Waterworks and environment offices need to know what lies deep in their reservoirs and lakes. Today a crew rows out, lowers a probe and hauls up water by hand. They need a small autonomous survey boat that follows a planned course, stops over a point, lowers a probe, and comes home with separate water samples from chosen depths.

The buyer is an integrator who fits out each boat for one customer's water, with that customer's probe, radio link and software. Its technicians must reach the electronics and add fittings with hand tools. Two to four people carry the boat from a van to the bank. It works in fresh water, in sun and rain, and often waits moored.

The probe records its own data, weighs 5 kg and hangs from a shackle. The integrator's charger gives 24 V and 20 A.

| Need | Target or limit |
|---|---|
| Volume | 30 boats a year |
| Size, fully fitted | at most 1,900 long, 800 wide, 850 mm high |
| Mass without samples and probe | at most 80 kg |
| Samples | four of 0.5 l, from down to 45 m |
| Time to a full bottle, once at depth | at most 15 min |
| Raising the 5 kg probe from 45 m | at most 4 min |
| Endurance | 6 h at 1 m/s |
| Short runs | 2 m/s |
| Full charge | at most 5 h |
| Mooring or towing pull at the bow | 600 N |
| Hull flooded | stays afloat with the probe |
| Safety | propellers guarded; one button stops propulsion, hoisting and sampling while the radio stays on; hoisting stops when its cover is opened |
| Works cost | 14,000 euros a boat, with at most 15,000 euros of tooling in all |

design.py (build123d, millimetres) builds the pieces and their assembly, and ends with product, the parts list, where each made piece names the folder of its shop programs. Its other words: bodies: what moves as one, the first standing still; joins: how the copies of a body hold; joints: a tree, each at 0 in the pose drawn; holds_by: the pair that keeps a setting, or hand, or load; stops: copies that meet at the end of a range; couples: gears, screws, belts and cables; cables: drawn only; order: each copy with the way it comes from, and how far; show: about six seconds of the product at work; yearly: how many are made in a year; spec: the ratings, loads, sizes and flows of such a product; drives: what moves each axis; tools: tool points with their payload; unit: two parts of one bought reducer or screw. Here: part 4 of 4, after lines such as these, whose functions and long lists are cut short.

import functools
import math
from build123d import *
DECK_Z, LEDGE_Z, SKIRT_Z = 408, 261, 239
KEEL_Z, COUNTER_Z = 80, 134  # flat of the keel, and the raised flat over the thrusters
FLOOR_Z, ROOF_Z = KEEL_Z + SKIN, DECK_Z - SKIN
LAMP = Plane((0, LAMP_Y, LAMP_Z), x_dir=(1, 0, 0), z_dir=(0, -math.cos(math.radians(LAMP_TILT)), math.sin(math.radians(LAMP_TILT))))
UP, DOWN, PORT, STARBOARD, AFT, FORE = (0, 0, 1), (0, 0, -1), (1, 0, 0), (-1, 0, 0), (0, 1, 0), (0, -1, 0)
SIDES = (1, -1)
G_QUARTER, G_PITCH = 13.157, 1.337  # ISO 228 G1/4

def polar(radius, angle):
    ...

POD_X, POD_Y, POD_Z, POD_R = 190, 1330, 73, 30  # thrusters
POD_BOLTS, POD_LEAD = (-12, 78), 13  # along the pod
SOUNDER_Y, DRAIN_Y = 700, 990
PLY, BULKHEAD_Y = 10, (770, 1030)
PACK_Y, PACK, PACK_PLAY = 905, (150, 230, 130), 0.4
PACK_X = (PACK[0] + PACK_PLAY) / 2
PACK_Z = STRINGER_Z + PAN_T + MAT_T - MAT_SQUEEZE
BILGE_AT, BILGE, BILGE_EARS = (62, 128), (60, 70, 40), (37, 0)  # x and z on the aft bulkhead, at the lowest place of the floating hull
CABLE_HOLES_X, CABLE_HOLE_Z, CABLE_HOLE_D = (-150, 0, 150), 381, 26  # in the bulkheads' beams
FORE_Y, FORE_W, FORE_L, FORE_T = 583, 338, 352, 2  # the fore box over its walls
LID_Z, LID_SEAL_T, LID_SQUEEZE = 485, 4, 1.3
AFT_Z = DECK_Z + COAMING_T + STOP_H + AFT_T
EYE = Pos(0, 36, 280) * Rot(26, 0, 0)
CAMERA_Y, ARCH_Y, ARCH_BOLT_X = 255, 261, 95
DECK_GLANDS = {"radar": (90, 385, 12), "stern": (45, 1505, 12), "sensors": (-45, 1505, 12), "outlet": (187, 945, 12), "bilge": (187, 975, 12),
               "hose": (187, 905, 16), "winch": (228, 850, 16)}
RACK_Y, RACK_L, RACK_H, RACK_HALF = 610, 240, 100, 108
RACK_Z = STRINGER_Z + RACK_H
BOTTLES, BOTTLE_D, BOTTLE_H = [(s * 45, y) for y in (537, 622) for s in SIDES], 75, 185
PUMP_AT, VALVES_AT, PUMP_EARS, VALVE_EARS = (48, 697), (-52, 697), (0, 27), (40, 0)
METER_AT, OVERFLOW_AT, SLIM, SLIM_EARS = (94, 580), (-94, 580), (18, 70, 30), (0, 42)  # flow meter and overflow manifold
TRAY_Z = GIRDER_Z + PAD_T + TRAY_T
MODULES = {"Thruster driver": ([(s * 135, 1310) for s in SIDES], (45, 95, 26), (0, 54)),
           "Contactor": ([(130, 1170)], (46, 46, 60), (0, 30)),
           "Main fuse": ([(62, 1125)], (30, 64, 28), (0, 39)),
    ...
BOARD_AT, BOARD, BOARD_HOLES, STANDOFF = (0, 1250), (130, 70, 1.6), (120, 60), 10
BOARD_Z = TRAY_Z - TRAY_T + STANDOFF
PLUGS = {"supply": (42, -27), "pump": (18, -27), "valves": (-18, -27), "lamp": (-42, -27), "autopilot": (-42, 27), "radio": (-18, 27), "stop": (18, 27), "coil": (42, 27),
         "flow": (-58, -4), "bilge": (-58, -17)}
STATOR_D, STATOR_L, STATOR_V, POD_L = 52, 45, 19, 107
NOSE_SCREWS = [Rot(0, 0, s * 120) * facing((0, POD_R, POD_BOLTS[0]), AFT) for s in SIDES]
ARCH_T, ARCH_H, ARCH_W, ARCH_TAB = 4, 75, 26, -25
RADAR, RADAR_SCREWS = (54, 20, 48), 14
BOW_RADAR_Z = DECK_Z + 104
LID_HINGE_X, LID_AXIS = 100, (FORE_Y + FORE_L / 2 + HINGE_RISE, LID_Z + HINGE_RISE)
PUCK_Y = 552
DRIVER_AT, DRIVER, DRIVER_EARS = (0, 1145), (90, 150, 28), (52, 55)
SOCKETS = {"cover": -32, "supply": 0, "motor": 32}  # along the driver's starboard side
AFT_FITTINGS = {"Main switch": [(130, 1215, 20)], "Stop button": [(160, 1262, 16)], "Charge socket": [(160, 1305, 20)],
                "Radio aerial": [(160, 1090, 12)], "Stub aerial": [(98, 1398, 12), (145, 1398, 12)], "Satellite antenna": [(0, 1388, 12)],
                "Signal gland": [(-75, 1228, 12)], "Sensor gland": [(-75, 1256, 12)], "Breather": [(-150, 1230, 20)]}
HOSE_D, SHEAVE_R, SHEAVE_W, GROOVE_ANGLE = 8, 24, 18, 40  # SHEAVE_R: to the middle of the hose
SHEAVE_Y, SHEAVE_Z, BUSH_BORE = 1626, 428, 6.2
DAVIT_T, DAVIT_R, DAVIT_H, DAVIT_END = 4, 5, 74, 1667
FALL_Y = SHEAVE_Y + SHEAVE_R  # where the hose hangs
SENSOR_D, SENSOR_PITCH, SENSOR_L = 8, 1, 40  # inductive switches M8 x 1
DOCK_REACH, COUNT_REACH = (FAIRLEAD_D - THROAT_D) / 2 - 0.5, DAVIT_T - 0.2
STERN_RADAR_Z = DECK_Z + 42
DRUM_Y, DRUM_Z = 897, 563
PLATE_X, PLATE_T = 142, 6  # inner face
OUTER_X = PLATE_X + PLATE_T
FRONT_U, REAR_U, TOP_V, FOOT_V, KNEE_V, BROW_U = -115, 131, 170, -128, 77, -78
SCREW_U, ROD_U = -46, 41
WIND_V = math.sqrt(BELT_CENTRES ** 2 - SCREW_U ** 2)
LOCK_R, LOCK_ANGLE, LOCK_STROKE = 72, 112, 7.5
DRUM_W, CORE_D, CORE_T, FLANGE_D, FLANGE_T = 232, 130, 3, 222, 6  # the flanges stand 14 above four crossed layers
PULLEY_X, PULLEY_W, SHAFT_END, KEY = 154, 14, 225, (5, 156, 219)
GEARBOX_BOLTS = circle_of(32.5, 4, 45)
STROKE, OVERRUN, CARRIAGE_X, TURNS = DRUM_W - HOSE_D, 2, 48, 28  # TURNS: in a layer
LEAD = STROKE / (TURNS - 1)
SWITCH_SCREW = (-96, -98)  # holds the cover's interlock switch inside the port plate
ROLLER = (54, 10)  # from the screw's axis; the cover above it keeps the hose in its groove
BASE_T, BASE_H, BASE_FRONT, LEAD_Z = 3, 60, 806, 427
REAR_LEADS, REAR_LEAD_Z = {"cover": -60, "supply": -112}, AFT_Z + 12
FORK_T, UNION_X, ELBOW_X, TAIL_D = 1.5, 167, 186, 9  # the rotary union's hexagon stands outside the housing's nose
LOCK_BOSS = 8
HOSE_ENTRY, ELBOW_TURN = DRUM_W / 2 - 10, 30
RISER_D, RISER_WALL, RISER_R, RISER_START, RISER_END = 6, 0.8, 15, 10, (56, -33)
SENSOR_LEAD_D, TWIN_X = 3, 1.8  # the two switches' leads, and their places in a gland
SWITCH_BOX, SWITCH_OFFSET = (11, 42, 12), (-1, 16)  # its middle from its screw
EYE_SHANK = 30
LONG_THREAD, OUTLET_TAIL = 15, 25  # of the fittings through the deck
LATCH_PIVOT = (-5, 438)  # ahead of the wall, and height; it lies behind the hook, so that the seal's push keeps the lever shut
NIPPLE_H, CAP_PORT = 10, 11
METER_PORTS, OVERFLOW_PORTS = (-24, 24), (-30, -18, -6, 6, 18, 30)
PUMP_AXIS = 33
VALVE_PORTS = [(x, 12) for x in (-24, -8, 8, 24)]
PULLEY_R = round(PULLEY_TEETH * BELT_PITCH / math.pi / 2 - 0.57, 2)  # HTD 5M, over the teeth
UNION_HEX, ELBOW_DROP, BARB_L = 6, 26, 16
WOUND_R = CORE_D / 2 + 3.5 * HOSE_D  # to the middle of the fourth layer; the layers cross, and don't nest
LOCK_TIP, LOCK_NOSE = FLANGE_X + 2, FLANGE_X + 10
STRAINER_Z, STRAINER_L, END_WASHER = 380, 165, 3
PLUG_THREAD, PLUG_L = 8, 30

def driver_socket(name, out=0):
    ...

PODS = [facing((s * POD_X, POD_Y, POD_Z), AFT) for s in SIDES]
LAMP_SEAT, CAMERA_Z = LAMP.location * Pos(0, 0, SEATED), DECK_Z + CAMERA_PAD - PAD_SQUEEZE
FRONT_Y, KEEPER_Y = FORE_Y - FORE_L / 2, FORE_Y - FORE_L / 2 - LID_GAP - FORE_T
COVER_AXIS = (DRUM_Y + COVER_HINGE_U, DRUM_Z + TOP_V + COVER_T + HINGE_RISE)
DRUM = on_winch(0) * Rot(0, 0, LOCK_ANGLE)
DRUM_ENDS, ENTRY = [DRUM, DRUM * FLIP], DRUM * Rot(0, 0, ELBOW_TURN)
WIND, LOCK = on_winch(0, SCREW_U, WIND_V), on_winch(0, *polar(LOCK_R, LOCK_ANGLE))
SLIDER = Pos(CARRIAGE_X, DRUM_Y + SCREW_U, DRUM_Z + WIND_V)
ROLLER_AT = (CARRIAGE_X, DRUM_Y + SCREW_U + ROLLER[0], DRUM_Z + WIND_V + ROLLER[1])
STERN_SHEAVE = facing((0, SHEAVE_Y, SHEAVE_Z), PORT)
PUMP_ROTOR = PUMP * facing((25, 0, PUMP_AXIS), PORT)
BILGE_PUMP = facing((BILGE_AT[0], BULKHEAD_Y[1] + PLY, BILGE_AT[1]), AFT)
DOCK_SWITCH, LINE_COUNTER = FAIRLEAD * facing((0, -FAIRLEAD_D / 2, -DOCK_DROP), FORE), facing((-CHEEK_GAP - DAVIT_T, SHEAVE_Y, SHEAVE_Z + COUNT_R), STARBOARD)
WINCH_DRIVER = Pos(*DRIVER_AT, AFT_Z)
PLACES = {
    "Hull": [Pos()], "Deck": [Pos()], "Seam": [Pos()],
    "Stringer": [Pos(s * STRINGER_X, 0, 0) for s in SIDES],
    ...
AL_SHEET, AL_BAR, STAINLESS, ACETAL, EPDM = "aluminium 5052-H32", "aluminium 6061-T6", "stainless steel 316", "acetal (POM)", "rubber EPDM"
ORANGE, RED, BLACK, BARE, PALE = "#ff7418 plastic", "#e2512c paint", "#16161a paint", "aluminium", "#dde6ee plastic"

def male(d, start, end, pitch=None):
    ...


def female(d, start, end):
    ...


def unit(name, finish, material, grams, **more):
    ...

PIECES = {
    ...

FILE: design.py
    "Skeg washer": unit("bonded sealing washer M6, stainless with an EPDM lip", STAINLESS, STAINLESS, 0.5),
    "Echo sounder": unit("through-hull echo sounder 200 kHz 12 V 1 W with its seal", "black plastic", "PA6", 120, threads=[male(20, 0, -20)]),
    "Drain plug": unit("flush drain M20 with its seal and a plug that screws out from below", "black plastic", "PA6", 12, threads=[male(20, 0, -16)]),
    "Thruster stator": unit("potted frameless brushless motor 24 V 400 W 3000 rpm, 52 x 45", "copper", "copper", 380),
    "Thruster rotor": unit("potted frameless brushless motor 24 V 400 W 3000 rpm, 52 x 45", "blackened steel", "mild steel S235", 140),
    "Pod washer": unit("bonded sealing washer M6, stainless with an EPDM lip", STAINLESS, STAINLESS, 0.5),
    "Battery": unit("lithium-ion battery pack 24 V 38 Ah 60 A with fuse, protection board, thermistor and plug", "#2b5fa8 plastic", "ABS", 6500),
    "Strap nut": unit("pronged tee nut M6 x 9", STAINLESS, STAINLESS, 4, threads=[female(6, (0, 0, -9), (0, 0, 1.5))]),
    "Strap screw": unit("knurled thumb screw DIN 464 M6 x 16", STAINLESS, STAINLESS, 30, threads=[male(6, 0, -16)]),
    "Bilge pump": unit("automatic bilge pump 24 V 10 W 3 l/min with level switch, check valve and alarm contact", "white plastic", "PP", 180),
    "Flow meter": unit("turbine flow meter 0.1 to 1 l/min, 5 V, pulse output", "white plastic", "PP", 45),
    "Overflow manifold": unit("manifold with five check valves and one outlet", "white plastic", "PP", 40),
    "Bottle": unit("sample bottle 500 ml with a tight two-port cap", "white plastic", "HDPE", 50),
    "Pump": unit("peristaltic pump 24 V 20 W 0.5 l/min with gear motor", "dark grey plastic", "PA6", 420),
    "Pump rotor": unit("peristaltic pump 24 V 20 W 0.5 l/min with gear motor", "white plastic", ACETAL, 20),
    "Valve block": unit("five-way solenoid valve block 24 V 5 W", "dark grey plastic", "PP", 300),
    "Thruster driver": unit("reversing brushless motor driver 24 V 40 A", "#b02020 paint", AL_BAR, 150),
    "Contactor": unit("contactor 100 A, coil 24 V 2 W", "black plastic", "PA6", 220),
    "Main fuse": unit("fuse holder with 80 A fuse", "black plastic", "PA6", 70),
    "Bus bar": unit("negative bus bar 100 A with cover", "black plastic", "PA6", 80),
    "Fuse block": unit("fuse block with negative bus and five separate ways: 40 A, 40 A, 20 A, 25 A, 5 A", "black plastic", "PA6", 190),
    "Charge diode": unit("ideal diode module 24 V 50 A", "black plastic", "PA6", 50),
    "Autopilot": unit("autopilot computer 5 V 5 W with inertial sensor and dual satellite receiver", "dark grey plastic", "ABS", 110),
    "Radio": unit("data and video radio 12 V 8 W", "light grey paint", AL_BAR, 220),
    "Carry handle": unit("rubber carry handle with steel strap, holes 126 apart", "black plastic", "TPE", 60),
    "Bow eye": unit("collared eye bolt M8 x 30", STAINLESS, STAINLESS, 32, threads=[male(8, 0, -EYE_SHANK)]),
    "Lamp module": unit("LED lamp module 12 V 3 W with reflector", "white plastic", AL_BAR, 15),
    "Camera": unit("dome camera 12 V 4 W", "white plastic", "PC", 240, threads=[male(20, 0, -22)]),
    "Camera lens": unit("dome camera 12 V 4 W", "#39444d plastic", "PC", 20),
    "Arch washer": unit("wide washer ISO 7093 M5", STAINLESS, STAINLESS, 1.5),
    "Radar": unit("obstacle radar 24 GHz 12 V 2 W", "#26282c plastic", "PC", 90, threads=[female(4, (s * RADAR_SCREWS, 0, 0), (s * RADAR_SCREWS, -8, 0)) for s in SIDES]),
    "Small gland": unit("cable gland M12 x 1.5, long thread, with its seal", "black plastic", "PA6", 4, threads=[male(12, 0, -LONG_THREAD)]),
    "Large gland": unit("cable gland M16 x 1.5, long thread, with its seal", "light grey plastic", "PA6", 7, threads=[male(16, 0, -LONG_THREAD)]),
    "Flush outlet": unit("bulkhead elbow M12 with its seal and a compression nut", "dark grey plastic", "PP", 6, threads=[male(12, 0, -LONG_THREAD)]),
    "Bilge outlet": unit("bulkhead elbow M12 with its seal and a compression nut", "dark grey plastic", "PP", 6, threads=[male(12, 0, -LONG_THREAD)]),
    "Box washer": unit("wide washer ISO 7093 M5", STAINLESS, STAINLESS, 1.5),
    "Lid hinge fixed": unit("torque hinge 40 x 44, 1 N m", STAINLESS, STAINLESS, 15),
    "Lid hinge moving": unit("torque hinge 40 x 44, 1 N m", STAINLESS, STAINLESS, 12),
    "Latch base": unit("toggle latch 45 mm", STAINLESS, STAINLESS, 10),
    "Latch lever": unit("toggle latch 45 mm", STAINLESS, STAINLESS, 14),
    "Latch keeper": unit("keeper for a toggle latch", STAINLESS, STAINLESS, 4),
    "Fore antenna": unit("satellite antenna, active, 5 V, with its seal", "white plastic", "PC", 70, threads=[male(12, 0, -12)]),
    "Hatch stop": unit("spacer sleeve 5.3 x 8 x 4", STAINLESS, STAINLESS, 1),
    "Winch driver": unit("sealed servo driver 24 V 15 A with overload cut-out, brake output and inputs for encoder, counter, limit and safe torque off", RED, AL_BAR, 420,
                         threads=[female(16, driver_socket(name), driver_socket(name, -PLUG_THREAD - 2)) for name in SOCKETS]),
    "Driver plug": unit("sealed keyed cable plug M16 with a screw collar", "black plastic", "PA6", 14, threads=[male(16, 0, -PLUG_THREAD)]),
    "Breather": unit("membrane breather M20, IP67, with its seal and a relief valve that opens at 2 kPa", "black plastic", "PA6", 10, threads=[male(20, 0, -16)]),
    **{name: unit(f"inductive switch M8 x 1, 24 V, factor 1 on all metals, {kind}, IP68, with its lock nut", STAINLESS, STAINLESS, 14, threads=[male(SENSOR_D, 0, -reach, SENSOR_PITCH)])
       for name, kind, reach in (("Docking switch", "non-flush, range 4 mm", DOCK_REACH), ("Line counter", "flush, range 3 mm", COUNT_REACH))},
    "Cover switch": unit("coded magnetic safety switch 24 V, IP67", "black plastic", "PA6", 12, threads=[female(4, (0, 0, 0), (0, 0, -9))]),
    "Cover magnet": unit("coded magnet for a safety switch", "black plastic", "PA6", 6),
    "Hose end": unit("polyurethane hose 8 x 5, its end stretched over a barb", PALE, "TPU", 0.4),  # the rest of each hose is among the cables
    "Hose clip": unit("hose clip 7 to 9", STAINLESS, STAINLESS, 4),
    "Signal gland": unit("cable gland M12 x 1.5, long thread, with its seal", "black plastic", "PA6", 4, threads=[male(12, 0, -LONG_THREAD)]),
    **{name: unit("cable gland M12 x 1.5, long thread, with its seal and a two-hole insert 2 x 3", "black plastic", "PA6", 4, threads=[male(12, 0, -LONG_THREAD)])
       for name in ("Twin gland", "Sensor gland")},
    "Main switch": unit("sealed battery switch 100 A", "black plastic", "PA6", 110, threads=[male(20, 0, -30)]),
    "Stop button": unit("sealed latching stop button 16 mm, 24 V 3 A", "#5a1410 plastic", "PC", 20, threads=[male(16, 0, -28)]),
    "Charge socket": unit("sealed touch-proof charge socket 24 V 30 A with cap", "black plastic", "PA6", 30, threads=[male(20, 0, -18)]),
    "Radio aerial": unit("low radio aerial 900 MHz with its seal", "black plastic", "PC", 45, threads=[male(12, 0, -12)]),
    "Stub aerial": unit("stub aerial 2.4 GHz with its seal", "black plastic", "PC", 14, threads=[male(12, 0, -12)]),
    "Satellite antenna": unit("satellite antenna, active, 5 V, with its seal", "white plastic", "PC", 70, threads=[male(12, 0, -12)]),
    "Davit washer": unit("wide washer ISO 7093 M6", STAINLESS, STAINLESS, 3),
    "Strainer": unit("weighted foot strainer with a lifting eye and a crimp ferrule for 8 mm braided hose", STAINLESS, STAINLESS, 1080),
    "Grommet": unit("rubber grommet 8 x 12 x 3", "black rubber", EPDM, 1),
    "Winch washer": unit("wide washer ISO 7093 M8", STAINLESS, STAINLESS, 6),
    "Hose coil": unit("aramid-braided polyurethane hose 8 x 5, 52 m, breaking load 2 kN", PALE, "TPU", 1900),
    "Drum elbow": unit("elbow G1/4 with its seal and a compression nut", "brass", "brass C360", 35, threads=[male(G_QUARTER, DRUM_W / 2, DRUM_W / 2 + 10, G_PITCH)]),
    "Union rotor": unit("rotary union G1/4 with its seal and a barbed elbow", "brass", "brass C360", 25, threads=[male(G_QUARTER, UNION_X, UNION_X - 10, G_PITCH)]),
    "Union body": unit("rotary union G1/4 with its seal and a barbed elbow", "brass", "brass C360", 60),
    "Key": unit("parallel key DIN 6885 A 5 x 5 x 63", STAINLESS, STAINLESS, 12),
    "Drum pulley": unit("stainless timing pulley HTD 5M, 20 teeth, no flanges, bore 14 with keyway", STAINLESS, STAINLESS, 51),
    "Gearmotor output": unit("worm gear motor 24 V 150 W, 80:1, hollow shaft 14, with spring-applied brake and encoder", STAINLESS, "steel C45", 150),
    "Gearmotor": unit("worm gear motor 24 V 150 W, 80:1, hollow shaft 14, with spring-applied brake and encoder", RED, "aluminium A380", 2300, threads=[female(6, (x, y, 0), (x, y, -12)) for x, y in GEARBOX_BOLTS]),
    "Shaft washer": unit("shaft end washer 5.3 x 20 x 3", STAINLESS, STAINLESS, 7),
    "Belt": unit("timing belt HTD 375-5M-9", "black rubber", "rubber CR", 12),
    "Wind screw": unit("self-reversing lead screw 14, stroke 224 in 27 turns, with its pawl", STAINLESS, STAINLESS, 330),
    "Wind pulley": unit("stainless timing pulley HTD 5M, 20 teeth, bore 10", STAINLESS, STAINLESS, 73, threads=[female(4, (PULLEY_R, 0, PULLEY_W / 2), (5, 0, PULLEY_W / 2))]),
    "Guide rod": unit("ground stainless shaft 12 h6 x 294", STAINLESS, STAINLESS, 262),
    "Pawl": unit("self-reversing lead screw 14, stroke 224 in 27 turns, with its pawl", "bronze", "phosphor bronze", 16),
    "Lock body": unit("indexing plunger M12 x 1.5 with spring and rest position", STAINLESS, STAINLESS, 20, threads=[male(12, OUTER_X + LOCK_BOSS, LOCK_NOSE)]),
    "Lock pin": unit("indexing plunger M12 x 1.5 with spring and rest position", STAINLESS, STAINLESS, 26),
    "Cover hinge fixed": unit("butt hinge 40 x 44", "#3a2420 paint", STAINLESS, 15),
    "Cover hinge moving": unit("butt hinge 40 x 44", "#3a2420 paint", STAINLESS, 12),
}


# ---------------------------------------------------------------- the product
def all_of(*names):
    return [f"{name}-{k + 1}" for name in names for k in range(len(PLACES[name]))]


def half_of(side, *names):
    """The copies of the port (0) or starboard (1) thruster or winch side."""
    return [c for name in names for k, c in enumerate(all_of(name)) if 2 * k // len(PLACES[name]) == side]


def pairs(first, second, how):
    first, second = all_of(first), all_of(second)
    return [[a, second[k * len(second) // len(first)], how] for k, a in enumerate(first)]


def put(copies, way=None, travel=40):
    step = {"put": [copies] if isinstance(copies, str) and copies[0] == "@" else all_of(copies) if isinstance(copies, str) else copies}
    return {**step, "from": list(way), "travel": travel} if way else step


def group(name, *steps):
    return {"group": name, "steps": list(steps)}


def along(place, way=UP):
    return [round(v, 4) for v in Plane(place).from_local_coords(way) - place.position]


def thruster(side):
    one = lambda *names: half_of(side, *names)
    bearing = lambda k: [one("Pod bearing outer")[k], one("Pod bearing inner")[k]]
    return [group(f"rotor {side + 1}", put(one("Propeller shaft")), put(one("Thruster rotor"), FORE, 70), put(bearing(1), AFT, 75), put(bearing(0), FORE, 12)),
            group(f"nose {side + 1}", put(one("Pod nose")), put(one("Nose seal"), AFT, 10)),
            group(f"duct {side + 1}", put(one("Duct")), put(one("Front grille"), DOWN, 120), put(one("Grille screw")[:4], FORE, 20)),
            group(f"thruster {side + 1}", put(one("Pod housing")), put(one("Thruster stator"), FORE, 90), put(one("Penetrator"), UP, 10), put(f"@rotor {side + 1}", FORE, 170),
                  put(f"@nose {side + 1}", FORE, 32), *[put([c], along(PODS[side] * at), 15) for c, at in zip(one("Nose screw"), NOSE_SCREWS)],
                  *[put([c], AFT, 60) for c in one("Shaft seal")], put(one("Drive pin"), PORT, 25), {**put(f"@duct {side + 1}"), "path": [[0, 0, 7], [0, 180, 0]]},
                  put([("Left propeller-1", "Right propeller-1")[side]], AFT, 50), put(one("Propeller washer"), AFT, 25), put(one("Propeller nut"), AFT, 35),
                  put(one("Rear grille"), AFT), put(one("Grille screw")[4:], AFT, 20)),
            {**put(f"@thruster {side + 1}"), "path": [[0, 0, -5], [SIDES[side] * 250, 0, 0]]}]

def winch_side(side):
    one, out = lambda *names: half_of(side, *names), (PORT, STARBOARD)[side]
    return [put(one("Tie rod screw", "Tie bar screw", "Coil guard screw"), out), put(one("Drum bearing outer", "Drum bearing inner"), out, 95),
            put(("Port housing", "Starboard housing")[side], out, 95), *([] if side else [put("Union stay", DOWN)]), put(one("Housing screw"), out),
            put([("Screw cap-1", "Drive cap-1")[side], *one("Rod cap")], out), put(one("Cap screw", "Grease screw"), out)]


LAMP_OUT, LAMP_IN = along(LAMP.location), along(LAMP.location, DOWN)
# Screws, studs and nuts at the skin and the aft deck are bedded in marine sealant; the other threads in metal have a nylon insert or medium thread locker
ORDER = [
    group("fore box", put("Box flange"), put("Box front", UP), put("Box rear", UP)),
    group("fore frame", put("Fore bulkhead"), put("Strap nut", AFT)),
    group("aft frame", put("Aft bulkhead"), put("Bilge pump", AFT), put("Bilge screw", AFT)),
    put("Hull"), put("Stringer", UP, 200), put("@fore frame", UP, 200), put("@aft frame", UP, 200), put(all_of("Float")[:6], UP, 240), put(all_of("Float")[6:], UP, 240),
    put("Skeg backing", UP, 130), put("Skeg gasket", DOWN), put(all_of("Skeg", "Port skeg"), DOWN), put("Skeg washer", DOWN), put("Skeg screw", DOWN),
    put("Echo sounder", DOWN), put(["Bottom nut-1"], UP), put("Drain plug", UP), put(["Bottom nut-2"], DOWN),
    *thruster(0), *thruster(1), put("Pod gasket", UP, 130), put("Pod backing", UP, 130), put("Pod washer", UP), put("Pod bolt", UP, 70), put("Pod gland", UP),
    put("Cross float", UP, 240), put("Battery pan", UP, 300), put("Pan screw", UP), put("Battery mat", UP, 300),
    group("lamp", put("Lamp body"), put("Lamp module", LAMP_OUT), put("Lamp seal", LAMP_OUT)),
    group("bow radar", put("Radar arch"), put(["Radar-1"], FORE), put(half_of(0, "Radar screw"), AFT)),
    group("davit", put("Davit"), put(["Radar-2"], AFT), put(half_of(1, "Radar screw"), FORE, 15), put(all_of("Cheek", "Starboard cheek"), DOWN, 70), put("Cheek screw", UP),
          group("stern sheave", put("Stern sheave"), put("Counter pin", PORT), put(["Sheave bush-1"], PORT)), put("@stern sheave", DOWN, 80),
          put("Sheave bolt", STARBOARD), put("Sheave nut", PORT, 15), put("Line counter", STARBOARD, 15),
          put("Fairlead", DOWN), put("Fairlead screw", DOWN, 60), put("Docking switch", FORE)),
    group("winch base", put("Winch base"), put(half_of(0, "Clinch nut"), STARBOARD), put(half_of(1, "Clinch nut"), PORT), put("Cover nut", FORE),
          put(["Grommet-1"], PORT, 10), put(all_of("Grommet")[1:], AFT, 10)),
    group("coaming", put("Coaming"), put("Insert", UP)),
    group("lid", put("Fore lid"), put("Latch keeper", FORE), put("Keeper rivet", FORE), put("Lid seal", DOWN), put("Fore antenna", UP), put("Antenna nut", DOWN)),
    group("deck", put("Deck"), put(all_of("Handle backing", "Winch backing", "Davit backing"), DOWN, 60), put("Carry handle", UP, 130), put("Handle screw", UP, 25),
          {**put("Eye bed"), "in_place": "poured"}, put("Eye backing", along(EYE, DOWN), 20), put("Bow eye", along(EYE), 32),
          put("Eye washer", along(EYE, DOWN), 20), put("Eye nut", along(EYE, DOWN), 20),
          put("Lamp ring", LAMP_IN), put("Lamp gasket", LAMP_OUT), put("@lamp", LAMP_OUT), put("Lamp window", LAMP_OUT), put("Lamp bezel", LAMP_OUT), put("Lamp screw", LAMP_OUT),
          put("Camera pad", UP), put(all_of("Camera", "Camera lens"), UP), put("Camera nut", DOWN),
          put("@bow radar", UP, 80), put("Arch screw", UP), put("Arch washer", DOWN), put("Arch nut", DOWN),
          put(all_of("Small gland", "Twin gland", "Large gland", "Flush outlet", "Bilge outlet"), UP), put(all_of("Gland nut M12", "Gland nut M16"), DOWN),
          put("Box gasket", UP), put("@fore box", UP), put("Box screw", UP), put("Box washer", DOWN), put("Box nut", DOWN),
          put("@coaming", UP), put("@winch base", UP), put("Winch bolt", UP), put("Winch washer", DOWN), put("Winch nut", DOWN),
          put("@davit", UP, 60), put("Davit screw", UP, 20), put("Davit washer", DOWN), put("Davit nut", DOWN)),
    {**put("Seam"), "in_place": "poured"}, put("@deck", UP, 200),  # it comes to rest on the bulkheads
    # The packs are charged in place; to change one, the sampler and the pack's strap are lifted out through the fore hatch.
    *[{**put([f"Battery-{k + 1}"]), "path": [[0, 0, 20], [0, FORE_Y - PACK_Y, 0], [-s * PACK_X, 0, 0], [0, 0, 380]]} for k, s in enumerate(SIDES)],
    {**put("Battery strap"), "path": [[0, FORE_Y - PACK_Y, 0], [0, 0, 400]]}, {**put("Strap screw"), "path": [[0, FORE_Y - BULKHEAD_Y[0], 0], [0, 0, 420]]},
    group("sampler", put("Bottle rack"), put("Rack nut", DOWN), put(all_of("Pump", "Pump rotor"), UP), put(all_of("Valve block", "Flow meter", "Overflow manifold"), UP), put("Sampler screw", UP)),
    {**put("@sampler"), "path": [[0, 0, 40], [0, FORE_Y - RACK_Y, 0], [0, 0, 380]]}, put("Rack screw", UP), put("Bottle", UP, 420),
    group("electronics", put("Electronics tray"), put("Standoff", DOWN, 15), put("Tray nut", DOWN),
          put(all_of(*MODULES), UP), put("Module screw", UP), put("Control board", UP), put("Board screw", UP)),
    put("Tray pad", UP, 240), put("@electronics", UP, 240), put("Tray screw", UP),
    group("aft deck", put("Aft deck"), put("Driver stud", DOWN), put(all_of("Winch driver", *AFT_FITTINGS), UP), put("Driver nut", UP),
          put(all_of("Panel nut M12", "Panel nut M16", "Panel nut M20"), DOWN)),
    put("Aft gasket", UP), put("Hatch stop", UP), put("@aft deck", UP, 60), put("Hatch screw", UP),
    put("@lid", UP), put(all_of("Lid hinge fixed", "Lid hinge moving"), UP), put("Box rivet", AFT, 15), put("Lid rivet", UP),
    put(all_of("Latch base", "Latch lever"), FORE), put("Latch rivet", FORE),
    group("port flange", put(["Drum flange-1"]), put("Hollow stub", PORT), put(half_of(0, "Stub screw"), PORT), put("Drum elbow", STARBOARD),
          put("Riser", along(ENTRY, PORT), 20)),
    group("starboard flange", put(["Drum flange-2"]), put("Drive stub", STARBOARD), put(half_of(1, "Stub screw"), STARBOARD)),
    group("drum", put("@port flange"), put("Drum stay", STARBOARD), put(half_of(0, "Stay screw"), PORT), put("Drum core", STARBOARD, 240),
          put("@starboard flange", STARBOARD), put(half_of(1, "Stay screw"), STARBOARD), *[put([c], along(ENTRY, FORE)) for c in half_of(0, "Hose end", "Hose clip")],
          {**put("Hose coil"), "in_place": "wound"}),
    group("carriage sheave", put("Sheave"), put(["Sheave bush-2"], PORT)),
    group("level wind", put("Carriage"), put("@carriage sheave", UP, 50), put("Axle bolt", PORT, 80), put("Axle nut", STARBOARD),
          put("Wind screw", STARBOARD, 160),  # its bearings are pressed on at the bench, with the screw's other end on the anvil
          *[put(half_of(k, "Wind bearing outer", "Wind bearing inner"), out) for k, out in enumerate((PORT, STARBOARD))], put("Guide rod", STARBOARD, 160),
          put("Pawl", FORE), put("Pawl plate", FORE), put("Pawl screw", FORE)),
    group("drive", put("Belt guard"), put(all_of("Gearmotor", "Gearmotor output"), STARBOARD), put("Gearmotor screw", PORT)),
    group("front cover", put("Front cover"), put("Cover grip", FORE), put("Grip rivet", FORE), put("Cover magnet", AFT)),
    group("port plate", put("Port plate"), put("Cover switch", STARBOARD), put("Switch screw", PORT)),
    group("winch", put("Starboard plate"), put(all_of("Tie rod", "Tie bar", "Coil guard"), PORT), put("@drum", PORT, 100), put("@level wind", PORT), put("@port plate", PORT),
          *winch_side(0), *winch_side(1),
          put("Key", along(PLACES["Key"][0]), 10), put("Drum pulley", STARBOARD, 80), put("Wind pulley", STARBOARD), put("Set screw", AFT, 20),
          {**put("Belt"), "in_place": "wound"},  # it is hung on the wind pulley and slipped sideways onto the drum's
          put("Guard spacer", STARBOARD), put("@drive", STARBOARD, 80), put("Guard screw", STARBOARD), put("Shaft washer", STARBOARD), put("Shaft screw", STARBOARD),
          put(all_of("Union rotor", "Union body"), PORT), *[put([c], DOWN, 20) for c in half_of(1, "Hose end", "Hose clip")],
          put("Lock boss", PORT), put(all_of("Lock body", "Lock pin"), PORT, 60)),
    put("@winch", UP, 80), put(half_of(0, "Foot screw"), PORT, 20), put(half_of(1, "Foot screw"), STARBOARD, 20),
    put("Rear cover", UP, 320), put("Top cover screw", UP), put("Low cover screw", AFT, 15),
    put("@front cover", UP, 260), put(all_of("Cover hinge fixed", "Cover hinge moving"), UP), put(all_of("Rear rivet", "Front rivet"), UP),
    put("Strainer", DOWN), put("Driver plug", STARBOARD, 15),
]


def lead(d, finish, *points):
    """A cable through points (x, y, z), (point, way) or (point, way, body); without a way it runs fair."""
    rows = [p if isinstance(p[0], tuple) else (p,) for p in points]
    at = [Vector(r[0]) for r in rows]
    ways = [Vector(r[1]) if len(r) > 1 else (at[k + 1] - at[k]).normalized() + (at[k] - at[k - 1]).normalized() for k, r in enumerate(rows)]
    return {"d": d, "finish": finish, "through": [[r[2] if len(r) > 2 else "hull", [round(v, 2) for v in p], [round(v, 3) for v in w.normalized()]] for r, p, w in zip(rows, at, ways)]}


def top_of(name, dx=0, dy=0, copy=0):
    places, size, _ = MODULES[name]
    return places[copy][0] + dx, places[copy][1] + dy, TRAY_Z + size[2]


def under(name, reach, dx=0, copy=0):
    x, y, _ = AFT_FITTINGS[name][copy]
    return x + dx, y, AFT_Z - reach


def plug(name):
    return BOARD_AT[0] + PLUGS[name][0], BOARD_AT[1] + PLUGS[name][1], BOARD_Z + BOARD[2]


def jumper(d, finish, start, end, rise):
    """From one top terminal over to another."""
    return lead(d, finish, (start, UP), ((start[0] + end[0]) / 2, (start[1] + end[1]) / 2, max(start[2], end[2]) + rise), (end, DOWN))


def through_deck(name, way, dx=0):
    x, y, _ = DECK_GLANDS[name]
    return [((x + dx, y, z), way) for z in (DECK_Z + 27, DECK_Z - LONG_THREAD - 2)[::-way[2]]]


def through_frames(hole, angle, way=AFT, frames=BULKHEAD_Y):
    """Through one of the three cable holes; angle: the cable's place in it."""
    dx, dz = polar(6.5, angle)
    return [((CABLE_HOLES_X[hole] + dx, y + PLY / 2, CABLE_HOLE_Z + dz), way) for y in frames[::way[1]]]


def hatch_lead(d, finish, top, end, toward):
    """From under the aft deck to the tray, with a loop that lets the hatch be lifted and unplugged."""
    out = Vector(polar(1, toward))
    a, b = Vector(*top[:2], 364) + out * 45, Vector(*end[:2], 300) + out * 45
    far = (a + b) / 2 + out * (50 + abs((a - b).dot(out)) / 2)
    return lead(d, finish, (top, DOWN), (tuple(a), tuple(out)), (tuple(far), tuple(b - a - out * (b - a).dot(out))), (tuple(b), tuple(-out)), (end, DOWN))


def on_drum(at, heading):
    """The hose between the riser and the first turn."""
    return tuple((ENTRY * Pos(*at, HOSE_ENTRY)).position), tuple(along(ENTRY, (*polar(1, heading), 0))), "drum"


def driver_plug(name):
    return tuple((WINCH_DRIVER * Pos(driver_socket(name, PLUG_L))).position), PORT


def to_driver(copy, dx=0):
    """Up through a signal gland, and over to the top of the winch driver."""
    x, y, _ = (AFT_FITTINGS["Signal gland"] + AFT_FITTINGS["Sensor gland"])[copy]
    x, end = x + dx, (x + dx + 40 + 14 * copy, DRIVER_AT[1] + DRIVER[1] / 2 - 8)
    return [((x, y, AFT_Z - 30), UP), ((x, y, AFT_Z + 24), UP), ((x + end[0]) / 2, (y + end[1]) / 2, AFT_Z + 44), ((*end, AFT_Z + DRIVER[2]), DOWN)]


def sensor_tail(place, reach):
    return tuple((place * Pos(0, 0, SENSOR_L - reach)).position), tuple(along(place))


def cap_port(bottle, side):
    return BOTTLES[bottle][0], BOTTLES[bottle][1] + side * CAP_PORT, FLOOR_Z + BOTTLE_H + NIPPLE_H


def slim_port(at, dy, rise=NIPPLE_H):
    return at[0], at[1] + dy, RACK_Z + SLIM[2] + rise


def on_sheave(centre, radius, angle, body):
    """The hose where it lies on a wheel, angle degrees up from forward."""
    s, c = math.sin(math.radians(angle)), math.cos(math.radians(angle))
    return (centre[0], centre[1] - radius * c, centre[2] + radius * s), (0, s, c), body


ROLLER_U, ROLLER_V = SCREW_U + ROLLER[0], WIND_V + ROLLER[1]
LEAVE = math.degrees(math.asin((WOUND_R - SHEAVE_R) / math.hypot(ROLLER_U, ROLLER_V)) + math.atan(ROLLER_U / ROLLER_V))
SLOPE = 90 + math.degrees(math.atan((ROLLER_AT[2] - SHEAVE_Z) / (SHEAVE_Y - ROLLER_AT[1])))
PLUS, MINUS, SIGNAL, TUBE = "#b01c14 rubber", "black rubber", "dark grey rubber", "white rubber"
PACK_TOP = PACK_Z + PACK[2] + 10
PUMP_TOP, VALVE_TOP = RACK_Z + PUMP_AXIS + 36, RACK_Z + 50
OUTLET, BILGE_OUTLET = [(*DECK_GLANDS[name][:2], DECK_Z - OUTLET_TAIL) for name in ("outlet", "bilge")]
REAR_Y = DRUM_Y + REAR_U

# Water: strainer -> hose -> riser -> drum elbow -> hollow stub -> rotary union -> pump -> flow meter -> valve block -> one of four bottles, or past them,
#   -> overflow manifold -> flush outlet. The way is closed: a full bottle or a stuck valve runs overboard, and the bilge pump clears a leak.
#   The pump is held to 0.3 l/min by the meter. The coiled hose then costs 0.35 bar of suction at 20 C and 0.46 at 5 C. It holds 1.05 l: it is primed in 3.5 minutes
#   and rinsed twice in 7, and a bottle fills in 100 seconds.
# Hoist: the hose's braid carries the 60 N of strainer and probe. The line counter gives the depth to 38 and shows a slack hose; the last two metres are wound
#   at a tenth of the speed until the docking switch stops the drum and zeroes the count, 19 before the strainer would meet the fairlead.
#   So that a snagged hose can't pull the stern under, the driver's overload cut-out ends the haul after 0.1 s above the drum's rated torque, and pays out until the pull is gone.
#   It is set with a test weight. The autopilot does the same at 12 degrees of trim.
# Rails, all:
#   24 V, 80 A: two packs in parallel, each with its own fuse and protection -> main fuse -> main switch; the return is the bus bar.
#     Every lead between the main fuse and the fuse block is 16 mm2.
#   24 V drive rail: main switch -> contactor -> fuse block -> two thruster drivers (40 A each) and the winch driver (20 A).
#   24 V, 5 A: the contactor's live stud -> fuse block -> control board, which makes 12 V 2 A (radio, camera, radars, sounder, lamp) and 5 V 2 A (autopilot, flow meter).
#   Charging, 20 A, with the main switch off: socket (30 A) -> charge diode, which keeps its pins dead -> fuse block (25 A) -> main fuse -> packs; 4 mm2 each pole.
#   The leads from the fuse block to the board and the winch driver have both poles.
# Loads and inputs:
#   thruster motors (17 A, 30 A peak): thruster drivers, by a three-core lead through the hull's gland, the pylon and the pod's penetrator.
#   winch motor (8 A, 14 A peak), its brake and its encoder: winch driver, by one hybrid lead. The pale loop is that driver's supply; its CAN comes from the autopilot.
#   docking switch and line counter: the winch driver's limit and counter inputs. Cover switch: its safe torque off, so that an open cover stops and brakes the drum.
#     The three leads from the winch are unplugged at the driver before the aft deck is lifted.
#   pump (0.8 A, 1.7 A peak): a 3.6 A bridge on the control board, limited to 2.1 A. Valves and lamp: low-side switches. Flow meter and bilge alarm: inputs there.
#   bilge pump (0.4 A): the board's 24 V, by its own level switch.
#   stop button: in series with the contactor's coil and the pump, so that it cuts all four drives and the brake closes; radio, autopilot and bilge pump stay on.
#   camera and aerials: radio. Radars, sounder, both satellite antennas and the thruster drivers' signals: autopilot. There is no fan.
CABLES = [
    lead(HOSE_D, PALE, on_sheave((CARRIAGE_X, DRUM_Y, DRUM_Z), WOUND_R, LEAVE, "hull"), *[on_sheave(ROLLER_AT, SHEAVE_R, a, "carriage") for a in (LEAVE, SLOPE)],
         *[on_sheave((0, SHEAVE_Y, SHEAVE_Z), SHEAVE_R, a, "hull") for a in (SLOPE, 180)]),
    lead(HOSE_D, PALE, on_sheave((0, SHEAVE_Y, SHEAVE_Z), SHEAVE_R, 180, "hull"), ((0, FALL_Y, STRAINER_Z), DOWN, "strainer")),
    lead(HOSE_D, PALE, on_drum(RISER_END, -90), on_drum(polar(CORE_D / 2 + HOSE_D / 2 + 1, -46), -136)),
    lead(8, TUBE, ((ELBOW_X, DRUM_Y, DRUM_Z - ELBOW_DROP - BARB_L), DOWN), *through_deck("hose", DOWN), ((180, 872, 362), (-0.3, -1, 0)), *through_frames(2, 0, FORE, BULKHEAD_Y[:1]),
         (110, 725, 345), ((PUMP_AT[0] + 33, PUMP_AT[1] + 14, PUMP_TOP), DOWN)),
    jumper(6, TUBE, (PUMP_AT[0] + 33, PUMP_AT[1] - 14, PUMP_TOP), slim_port(METER_AT, METER_PORTS[1]), 30),
    lead(6, TUBE, (slim_port(METER_AT, METER_PORTS[0]), UP), (88, 585, 345), (40, 690, 362), ((VALVES_AT[0] + 24, VALVES_AT[1] + 12, VALVE_TOP), DOWN)),
    *[jumper(6, TUBE, (VALVES_AT[0] + x, VALVES_AT[1] - y, VALVE_TOP), cap_port(k, 1), rise) for (x, y), k, rise in zip(VALVE_PORTS, (1, 3, 0, 2), (85, 28, 90, 40))],
    *[jumper(6, TUBE, cap_port(k, -1), slim_port(OVERFLOW_AT, y), rise) for k, (y, rise) in enumerate(zip(OVERFLOW_PORTS, (70, 24, 50, 22)))],
    jumper(6, TUBE, (VALVES_AT[0] - 24, VALVES_AT[1] + 12, VALVE_TOP), slim_port(OVERFLOW_AT, OVERFLOW_PORTS[5]), 40),
    lead(6, TUBE, (slim_port(OVERFLOW_AT, OVERFLOW_PORTS[4]), UP), (-104, 650, 330), (-60, 728, 355), *through_frames(1, 0, AFT, BULKHEAD_Y[:1]), (80, 885, 362),
         ((160, 932, 352), (1, 0.5, 0)), (OUTLET, UP)),
    lead(8, TUBE, (tuple((BILGE_PUMP * Pos(-18, BILGE[1] / 2 + NIPPLE_H, 16)).position), UP), (125, 1058, 275), ((160, 1030, 320), (0.4, -1, 0.3)), (BILGE_OUTLET, UP)),

    *[lead(6, finish, ((s * PACK_X + dx, PACK_Y + 90, PACK_TOP), UP), ((s * PACK_X * 0.8 + dx, 1040, PACK_TOP + rise), (-s * 0.4, 1, 0)), (top_of(name, s * 7, -22), DOWN))
      for s in SIDES for finish, dx, rise, name in ((PLUS, 6, 40 - 8 * s, "Main fuse"), (MINUS, -6, 24, "Bus bar"))],
    hatch_lead(8, PLUS, under("Main switch", 30, -7), top_of("Main fuse", 0, 22), 155),
    hatch_lead(8, PLUS, under("Main switch", 30, 7), top_of("Contactor", 10, -12), 210),
    jumper(8, PLUS, top_of("Contactor", 10, 2), top_of("Fuse block", 20, 0), 38),
    hatch_lead(5, PLUS, under("Charge socket", 18, 4), top_of("Charge diode", 0, 16), 100),
    hatch_lead(5, MINUS, under("Charge socket", 18, -4), top_of("Fuse block", 0, 36), 180),
    jumper(5, PLUS, top_of("Charge diode", 0, -16), top_of("Fuse block", 20, 36), 50),
    jumper(8, PLUS, top_of("Contactor", -10, -12), top_of("Fuse block", 20, -18), 55),
    jumper(8, PLUS, top_of("Main fuse", 0, 4), top_of("Fuse block", 20, 18), 36),
    jumper(6, MINUS, top_of("Bus bar", 0, -4), top_of("Fuse block", 0, -36), 28),
    *[jumper(6, PLUS, top_of("Fuse block", -20, 36 - 18 * k), top_of("Thruster driver", 12, -38, k), 25) for k in (0, 1)],
    *[jumper(6, MINUS, top_of("Bus bar", s * 7, 24), top_of("Thruster driver", -12, -38, k), 77) for k, s in enumerate(SIDES)],
    *[lead(7, MINUS, (top_of("Thruster driver", 0, 33, k), UP), (s * (POD_X - 28), POD_Y + POD_LEAD, 268), ((s * POD_X, POD_Y + POD_LEAD, 235), DOWN),
           ((s * POD_X, POD_Y + POD_LEAD, POD_Z + STATOR_D / 2), DOWN), ((s * POD_X, POD_Y + STATOR_V - 3, POD_Z + 15), (0, 0.6, -1))) for k, s in enumerate(SIDES)],
    lead(8, TUBE, (top_of("Fuse block", -20, -18), UP), (40, 1110, 335), (140, 1080, 362), *through_frames(2, 180, FORE, BULKHEAD_Y[1:]), (210, 985, 368),
         ((DECK_GLANDS["winch"][0], 885, 360), FORE), *through_deck("winch", UP), (204, DECK_GLANDS["winch"][1], 459),
         ((PLATE_X + 4, DECK_GLANDS["winch"][1], LEAD_Z), STARBOARD), ((PLATE_X - 8, DECK_GLANDS["winch"][1], LEAD_Z), STARBOARD), (-40, 890, 420),
         *[((REAR_LEADS["supply"], REAR_Y + dy, REAR_LEAD_Z), AFT) for dy in (-8, 6)], ((-130, 1105, AFT_Z + 14), AFT), driver_plug("supply")),
    lead(4, SIGNAL, ((PLATE_X - SWITCH_BOX[2], DRUM_Y + SWITCH_SCREW[0], DRUM_Z + SWITCH_SCREW[1]), STARBOARD), (70, 812, 430), (-10, 900, 429),
         *[((REAR_LEADS["cover"], REAR_Y + dy, REAR_LEAD_Z), AFT) for dy in (-8, 6)], ((-100, 1090, AFT_Z + 14), AFT), driver_plug("cover")),
    lead(8, MINUS, ((-201, DRUM_Y + 53, DRUM_Z + 148), AFT), ((-201, 1005, 560), DOWN), (-180, 1110, 445), driver_plug("motor")),
    lead(4, SIGNAL, (top_of("Autopilot", -18, 0), UP), ((-130, 1270, 320), UP), *to_driver(0)),
    *[lead(SENSOR_LEAD_D, SIGNAL, sensor_tail(*sensor), *way, *through_deck("sensors", DOWN, dx), (-75 + dx, 1420, 364), (-75 + dx, 1310, 300), *to_driver(1, dx))
      for sensor, way, dx in (((DOCK_SWITCH, DOCK_REACH), [(-15, 1578, 400), (-34, 1535, 450)], TWIN_X), ((LINE_COUNTER, COUNT_REACH), [(-66, 1605, 440), (-52, 1535, 452)], -TWIN_X))],
    jumper(5, MINUS, top_of("Fuse block", -20, 0), plug("supply"), 40),
    hatch_lead(4, SIGNAL, under("Stop button", 28), plug("stop"), 80),
    jumper(4, SIGNAL, plug("coil"), top_of("Contactor", 0, 14), 45),
    jumper(5, SIGNAL, plug("autopilot"), top_of("Autopilot", 18, 30), 35),
    jumper(4, SIGNAL, plug("radio"), top_of("Radio", 0, -24), 30),
    jumper(5, SIGNAL, top_of("Autopilot", 0, 32), top_of("Radio", -36, -24), 45),
    *[jumper(3, SIGNAL, top_of("Autopilot", -18, 32 - 8 * k), top_of("Thruster driver", 0, -22, k), 85 - 50 * k) for k in (0, 1)],
    lead(4, SIGNAL, (plug("lamp"), UP), (-100, 1140, 340), *through_frames(0, 0, FORE), (-105, 450, 358), (tuple((LAMP_SEAT * Pos(0, 0, -22)).position), FORE)),
    lead(4, SIGNAL, (plug("pump"), UP), (10, 1150, 300), *through_frames(1, 240, FORE), ((PUMP_AT[0] - 20, PUMP_AT[1], RACK_Z + PUMP_AXIS + 19), DOWN)),
    lead(5, SIGNAL, (plug("valves"), UP), (-15, 1150, 345), *through_frames(1, 120, FORE), ((VALVES_AT[0], VALVES_AT[1] + 12, RACK_Z + 40), DOWN)),
    lead(3, SIGNAL, (plug("flow"), UP), (20, 1130, 375), *through_frames(2, 75, FORE), (140, 660, 330), (slim_port(METER_AT, 0, 0), DOWN)),
    lead(4, SIGNAL, (plug("bilge"), UP), (-87, 1190, 275), (-90, 1090, 260), (-30, 1054, 222), (tuple((BILGE_PUMP * Pos(18, BILGE[1] / 2, 16)).position), DOWN)),
    lead(5, SIGNAL, ((0, CAMERA_Y, CAMERA_Z - 22), DOWN), (-60, 310, 355), (-140, 480, 362), *through_frames(0, 216), (-190, 1280, 335), (top_of("Radio", -36, 0), DOWN)),
    lead(4, MINUS, ((RADAR[0] / 2 + 6, ARCH_Y + ARCH_TAB - RADAR[1] / 2, BOW_RADAR_Z), PORT), (58, 255, 510), (60, 330, 495), (100, 392, 474), *through_deck("radar", DOWN), (20, 410, 362),
         (-140, 520, 372), *through_frames(0, 144), (top_of("Autopilot", -18, -32), DOWN)),
    lead(4, "light grey rubber", ((RADAR[0] / 2 + 6, DAVIT_END + RADAR[1] / 2, STERN_RADAR_Z), PORT), (52, 1655, 450), (52, 1590, 450), (47, 1530, 455), *through_deck("stern", DOWN), (20, 1440, 370),
         (-100, 1270, 340), (top_of("Autopilot", 0, 18), DOWN)),
    lead(4, SIGNAL, ((0, SOUNDER_Y, KEEL_Z + 20), UP), ((0, 728, 130), AFT), ((0, 754, 170), UP), (-110, 745, 290), (-146, 738, 355), *through_frames(0, 288), (top_of("Autopilot", 0, -32), DOWN)),
    # Clipped along the lid to its hinge, and from there in a loop
    lead(3, MINUS, ((0, PUCK_Y, LID_Z - 12), DOWN, "fore lid"), ((-15, 585, 458), AFT, "fore lid"), ((-35, 700, 474), AFT, "fore lid"), ((-45, 735, 458), (-0.5, 0, -1), "fore lid"),
         ((-95, 680, 400), DOWN), (-135, 705, 376), *through_frames(0, 72), (top_of("Autopilot", 18, -32), DOWN)),
    hatch_lead(3, MINUS, under("Satellite antenna", 12), top_of("Autopilot", 18, 10), 330),
    hatch_lead(3, MINUS, under("Radio aerial", 12), top_of("Radio", 36, -24), 210),
    *[hatch_lead(3, MINUS, under("Stub aerial", 12, copy=k), top_of("Radio", 20 + 18 * k, 20), 270) for k in (0, 1)],
]

DRUM_PARTS = ("Drum core", "Drum flange", "Drum stay", "Stay screw", "Hollow stub", "Drive stub", "Stub screw", "Drum bearing inner", "Drum elbow", "Riser", "Hose coil",
              "Union rotor", "Key", "Drum pulley", "Gearmotor output", "Shaft washer", "Shaft screw")
POD_PARTS = ("Propeller shaft", "Thruster rotor", "Pod bearing inner", "Drive pin", "Propeller washer", "Propeller nut")
PAY_OUT = math.radians(WOUND_R)  # hose for each degree of the drum
HOSE_LENGTH = 50000  # three more turns stay on the drum
TRAVEL = [CARRIAGE_X - s * (STROKE / 2 + OVERRUN) for s in SIDES]


def hinge(name, at, axis, on="hull", **more):
    return {"name": name, "type": "hinge", "on": on, "moves": name, "at": list(at), "axis": list(axis), **more}


def paid_out(angle):
    return {"drum": angle, "carriage sheave": angle * WOUND_R / SHEAVE_R, "stern sheave": angle * WOUND_R / SHEAVE_R}


product = {
    "name": "Uncrewed water-sampling boat",
    "yearly": 30,
    "pieces": PIECES,
    "bodies": {
        "hull": ["Hull-1"],
        "port propeller": half_of(0, *POD_PARTS) + ["Left propeller-1"],
        "starboard propeller": half_of(1, *POD_PARTS) + ["Right propeller-1"],
        "drum": all_of(*DRUM_PARTS) + half_of(0, "Hose end", "Hose clip"),
        "wind screw": all_of("Wind screw", "Wind pulley", "Set screw", "Wind bearing inner"),
        "carriage": all_of("Carriage", "Pawl", "Pawl plate", "Pawl screw", "Axle bolt", "Axle nut") + ["Sheave bush-2"],
        "stern sheave": all_of("Stern sheave", "Counter pin"), "carriage sheave": ["Sheave-1"], "strainer": ["Strainer-1"],
        "drum lock": ["Lock pin-1"], "pump": ["Pump rotor-1"], "latch": ["Latch lever-1"],
        "winch cover": all_of("Front cover", "Cover grip", "Grip rivet", "Cover magnet", "Cover hinge moving", "Front rivet"),
        "fore lid": all_of("Fore lid", "Lid seal", "Lid hinge moving", "Lid rivet", "Latch keeper", "Keeper rivet", "Fore antenna", "Antenna nut"),
    },
    "joins": [
        *[[c, "Hull-1", "glue"] for c in all_of("Seam", "Stringer", "Fore bulkhead", "Aft bulkhead")],
        *[[c, "Deck-1", "glue"] for c in all_of("Seam", "Fore bulkhead", "Aft bulkhead", "Eye bed", "Winch backing", "Davit backing")], *pairs("Eye backing", "Eye bed", "glue"),
        *[[c, on, "glue"] for c, on in zip(all_of("Float"), ["Fore bulkhead-1"] * 4 + ["Aft bulkhead-1"] * 2 + all_of("Float"))],
        *[["Cross float-1", on, "glue"] for on in all_of("Float")[6:]], *[["Cross float-2", on, "glue"] for on in all_of("Stringer")],
        *pairs("Penetrator", "Pod housing", "glue"), *pairs("Thruster stator", "Pod housing", "glue"), *pairs("Thruster rotor", "Propeller shaft", "glue"),
        *pairs("Drive pin", "Propeller shaft", "press"), *pairs("Pod bearing inner", "Propeller shaft", "press"), *pairs("Shaft seal", "Pod housing", "press"),
        *pairs("Battery mat", "Battery pan", "glue"), *pairs("Bottle", "Hull", "rests"),
        *pairs("Strap nut", "Fore bulkhead", "press"), *pairs("Counter pin", "Stern sheave", "press"), *pairs("Cover magnet", "Front cover", "glue"),
        *pairs("Riser", "Drum elbow", "crimp"),  # by the olive under the elbow's nut
        *pairs("Hose clip", "Hose end", "clamp"), ["Hose end-1", "Riser-1", "press"], ["Hose end-2", "Union body-1", "press"],  # a bore of 5 on a barb of 6
        *pairs("Box front", "Box flange", "weld"), *pairs("Box rear", "Box flange", "weld"), *pairs("Box front", "Box rear", "weld"),  # TIG, watertight all round, dressed flush
        *pairs("Rack nut", "Bottle rack", "press"), *pairs("Tray nut", "Electronics tray", "press"), *pairs("Cover nut", "Winch base", "press"), *pairs("Driver stud", "Aft deck", "press"),
        *pairs("Standoff", "Electronics tray", "press"), *pairs("Lamp module", "Lamp body", "glue"), *pairs("Lid seal", "Fore lid", "glue"),
        *pairs("Handle backing", "Deck", "glue"), *pairs("Lamp ring", "Deck", "glue"),
        *pairs("Coaming", "Deck", "glue"), *pairs("Clinch nut", "Winch base", "press"), *pairs("Grommet", "Winch base", "snap"),
        *pairs("Insert", "Coaming", "press"),  # knurled, and melted in with a hot tip
        ["Drum bearing inner-1", "Hollow stub-1", "press"], ["Drum bearing inner-2", "Drive stub-1", "press"], *pairs("Wind bearing inner", "Wind screw", "press"),
        *pairs("Hose coil", "Drum core", "linked"),  # wound on; its inner end is clipped to the riser
    ],
    "joints": [
        hinge("port propeller", PODS[0].position, AFT), hinge("starboard propeller", PODS[1].position, AFT),
        hinge("drum", DRUM.position, STARBOARD), hinge("wind screw", WIND.position, STARBOARD),
        {"name": "carriage", "type": "slide", "on": "hull", "moves": "carriage", "at": list(SLIDER.position), "axis": list(STARBOARD), "range": TRAVEL},
        hinge("carriage sheave", ROLLER_AT, STARBOARD, on="carriage"), hinge("stern sheave", STERN_SHEAVE.position, STARBOARD),
        {"name": "hose", "type": "cord", "on": "hull", "moves": "strainer", "at": [0, FALL_Y, SHEAVE_Z], "axis": list(DOWN), "range": [0, HOSE_LENGTH]},
        hinge("pump", PUMP_ROTOR.position, PORT),
        {"name": "drum lock", "type": "slide", "on": "hull", "moves": "drum lock", "at": list((LOCK * Pos(0, 0, OUTER_X)).position), "axis": list(STARBOARD), "range": [0, LOCK_STROKE],
         "holds_by": ["Lock pin-1", "Lock body-1"]},
        hinge("winch cover", (0, *COVER_AXIS), STARBOARD, range=[0, 170], holds_by="hand"),
        hinge("latch", (0, FRONT_Y + LATCH_PIVOT[0], LATCH_PIVOT[1]), PORT, range=[0, 126], holds_by=["Latch lever-1", "Latch keeper-1"]),
        hinge("fore lid", (0, *LID_AXIS), STARBOARD, range=[0, 80], after={"latch": 90}, holds_by=["Lid hinge moving-1", "Lid hinge fixed-1"]),
    ],
    "stops": [
        *[{"joint": "carriage", "at": at, "between": ["Carriage-1", cap]} for at, cap in zip(TRAVEL, all_of("Rod cap"))],
        *[{"joint": "drum lock", "at": at, "between": ["Lock pin-1", "Lock body-1"]} for at in (0, LOCK_STROKE)],
    ],
    "couples": [
        {"follows": "wind screw", "drive": "drum", "between": ["Wind pulley-1", "Drum pulley-1"], "belt": "Belt-1"},
        # The screw turns the carriage back at each end of the stroke, 2 short of the stops; this is one stroke of it
        {"follows": "carriage", "drive": "wind screw", "ratio": LEAD / 360, "between": ["Pawl-1", "Wind screw-1"], "unit": True},
        # The ratio is that of the outer layer; on the inner one it is 26% less
        {"follows": "hose", "drive": "drum", "ratio": PAY_OUT, "drum": "Hose coil-1"},
    ],
    "drives": [
        *[{"joint": f"{name} propeller", "by": half_of(k, "Thruster stator", "Thruster rotor"), "rated": 1.2, "peak": 2, "speed": 18000} for k, name in enumerate(("port", "starboard"))],
        {"joint": "drum", "by": ["Gearmotor-1", "Gearmotor output-1"], "rated": 12, "peak": 25, "speed": 240, "brake": True},
        {"joint": "pump", "by": ["Pump-1", "Pump rotor-1"], "rated": 0.4, "peak": 0.8, "speed": 1800},
    ],
    "tools": [{"on": "Strainer-1", "at": [0, FALL_Y, STRAINER_Z - STRAINER_L + 6], "payload_kg": 5}],
    # It floats with 112 of draught, 3.5 degrees by the stern, and rights itself from 60 degrees of heel. Ashore it rests on its keel and both skegs.
    "cables": CABLES,
    "order": ORDER,
    "show": [
        {"move": {"port propeller": 1440, "starboard propeller": -1440}, "seconds": 1, "steady": True},
        {"move": paid_out(125), "seconds": 1.5},
        {"move": {"pump": 1080}, "seconds": 0.8, "steady": True},
        {"move": paid_out(0), "seconds": 1.2},
        {"move": {"port propeller": 2520, "starboard propeller": -2520}, "seconds": 0.6, "steady": True},
        {"move": {"winch cover": 110}, "seconds": 0.8},
        {"move": {"winch cover": 0}, "seconds": 0.8},
    ],
    "spec": {"grams": 60000,
             "volts": 24, "watts": 1000, "run_hours": 6,  # watts: everything at full power; the hours: 1.8 kWh at the 270 W of survey speed
             "loads": [{"on": "Sheave bush-1", "newtons": 70, "way": [0, -0.82, -0.57]}, {"on": "Bow eye-1", "newtons": 600, "way": list(FORE)},
                       *[{"on": c, "newtons": 170, "way": list(UP)} for c in all_of("Carry handle")]],
             "flows": [{"of": "water", "bar": 1, "bore": 4, "in": list((ENTRY * Pos(RISER_END[0], RISER_END[1] + 2, HOSE_ENTRY)).position),
                        "out": [ELBOW_X, DRUM_Y, DRUM_Z - ELBOW_DROP - BARB_L + 2]}]},
}
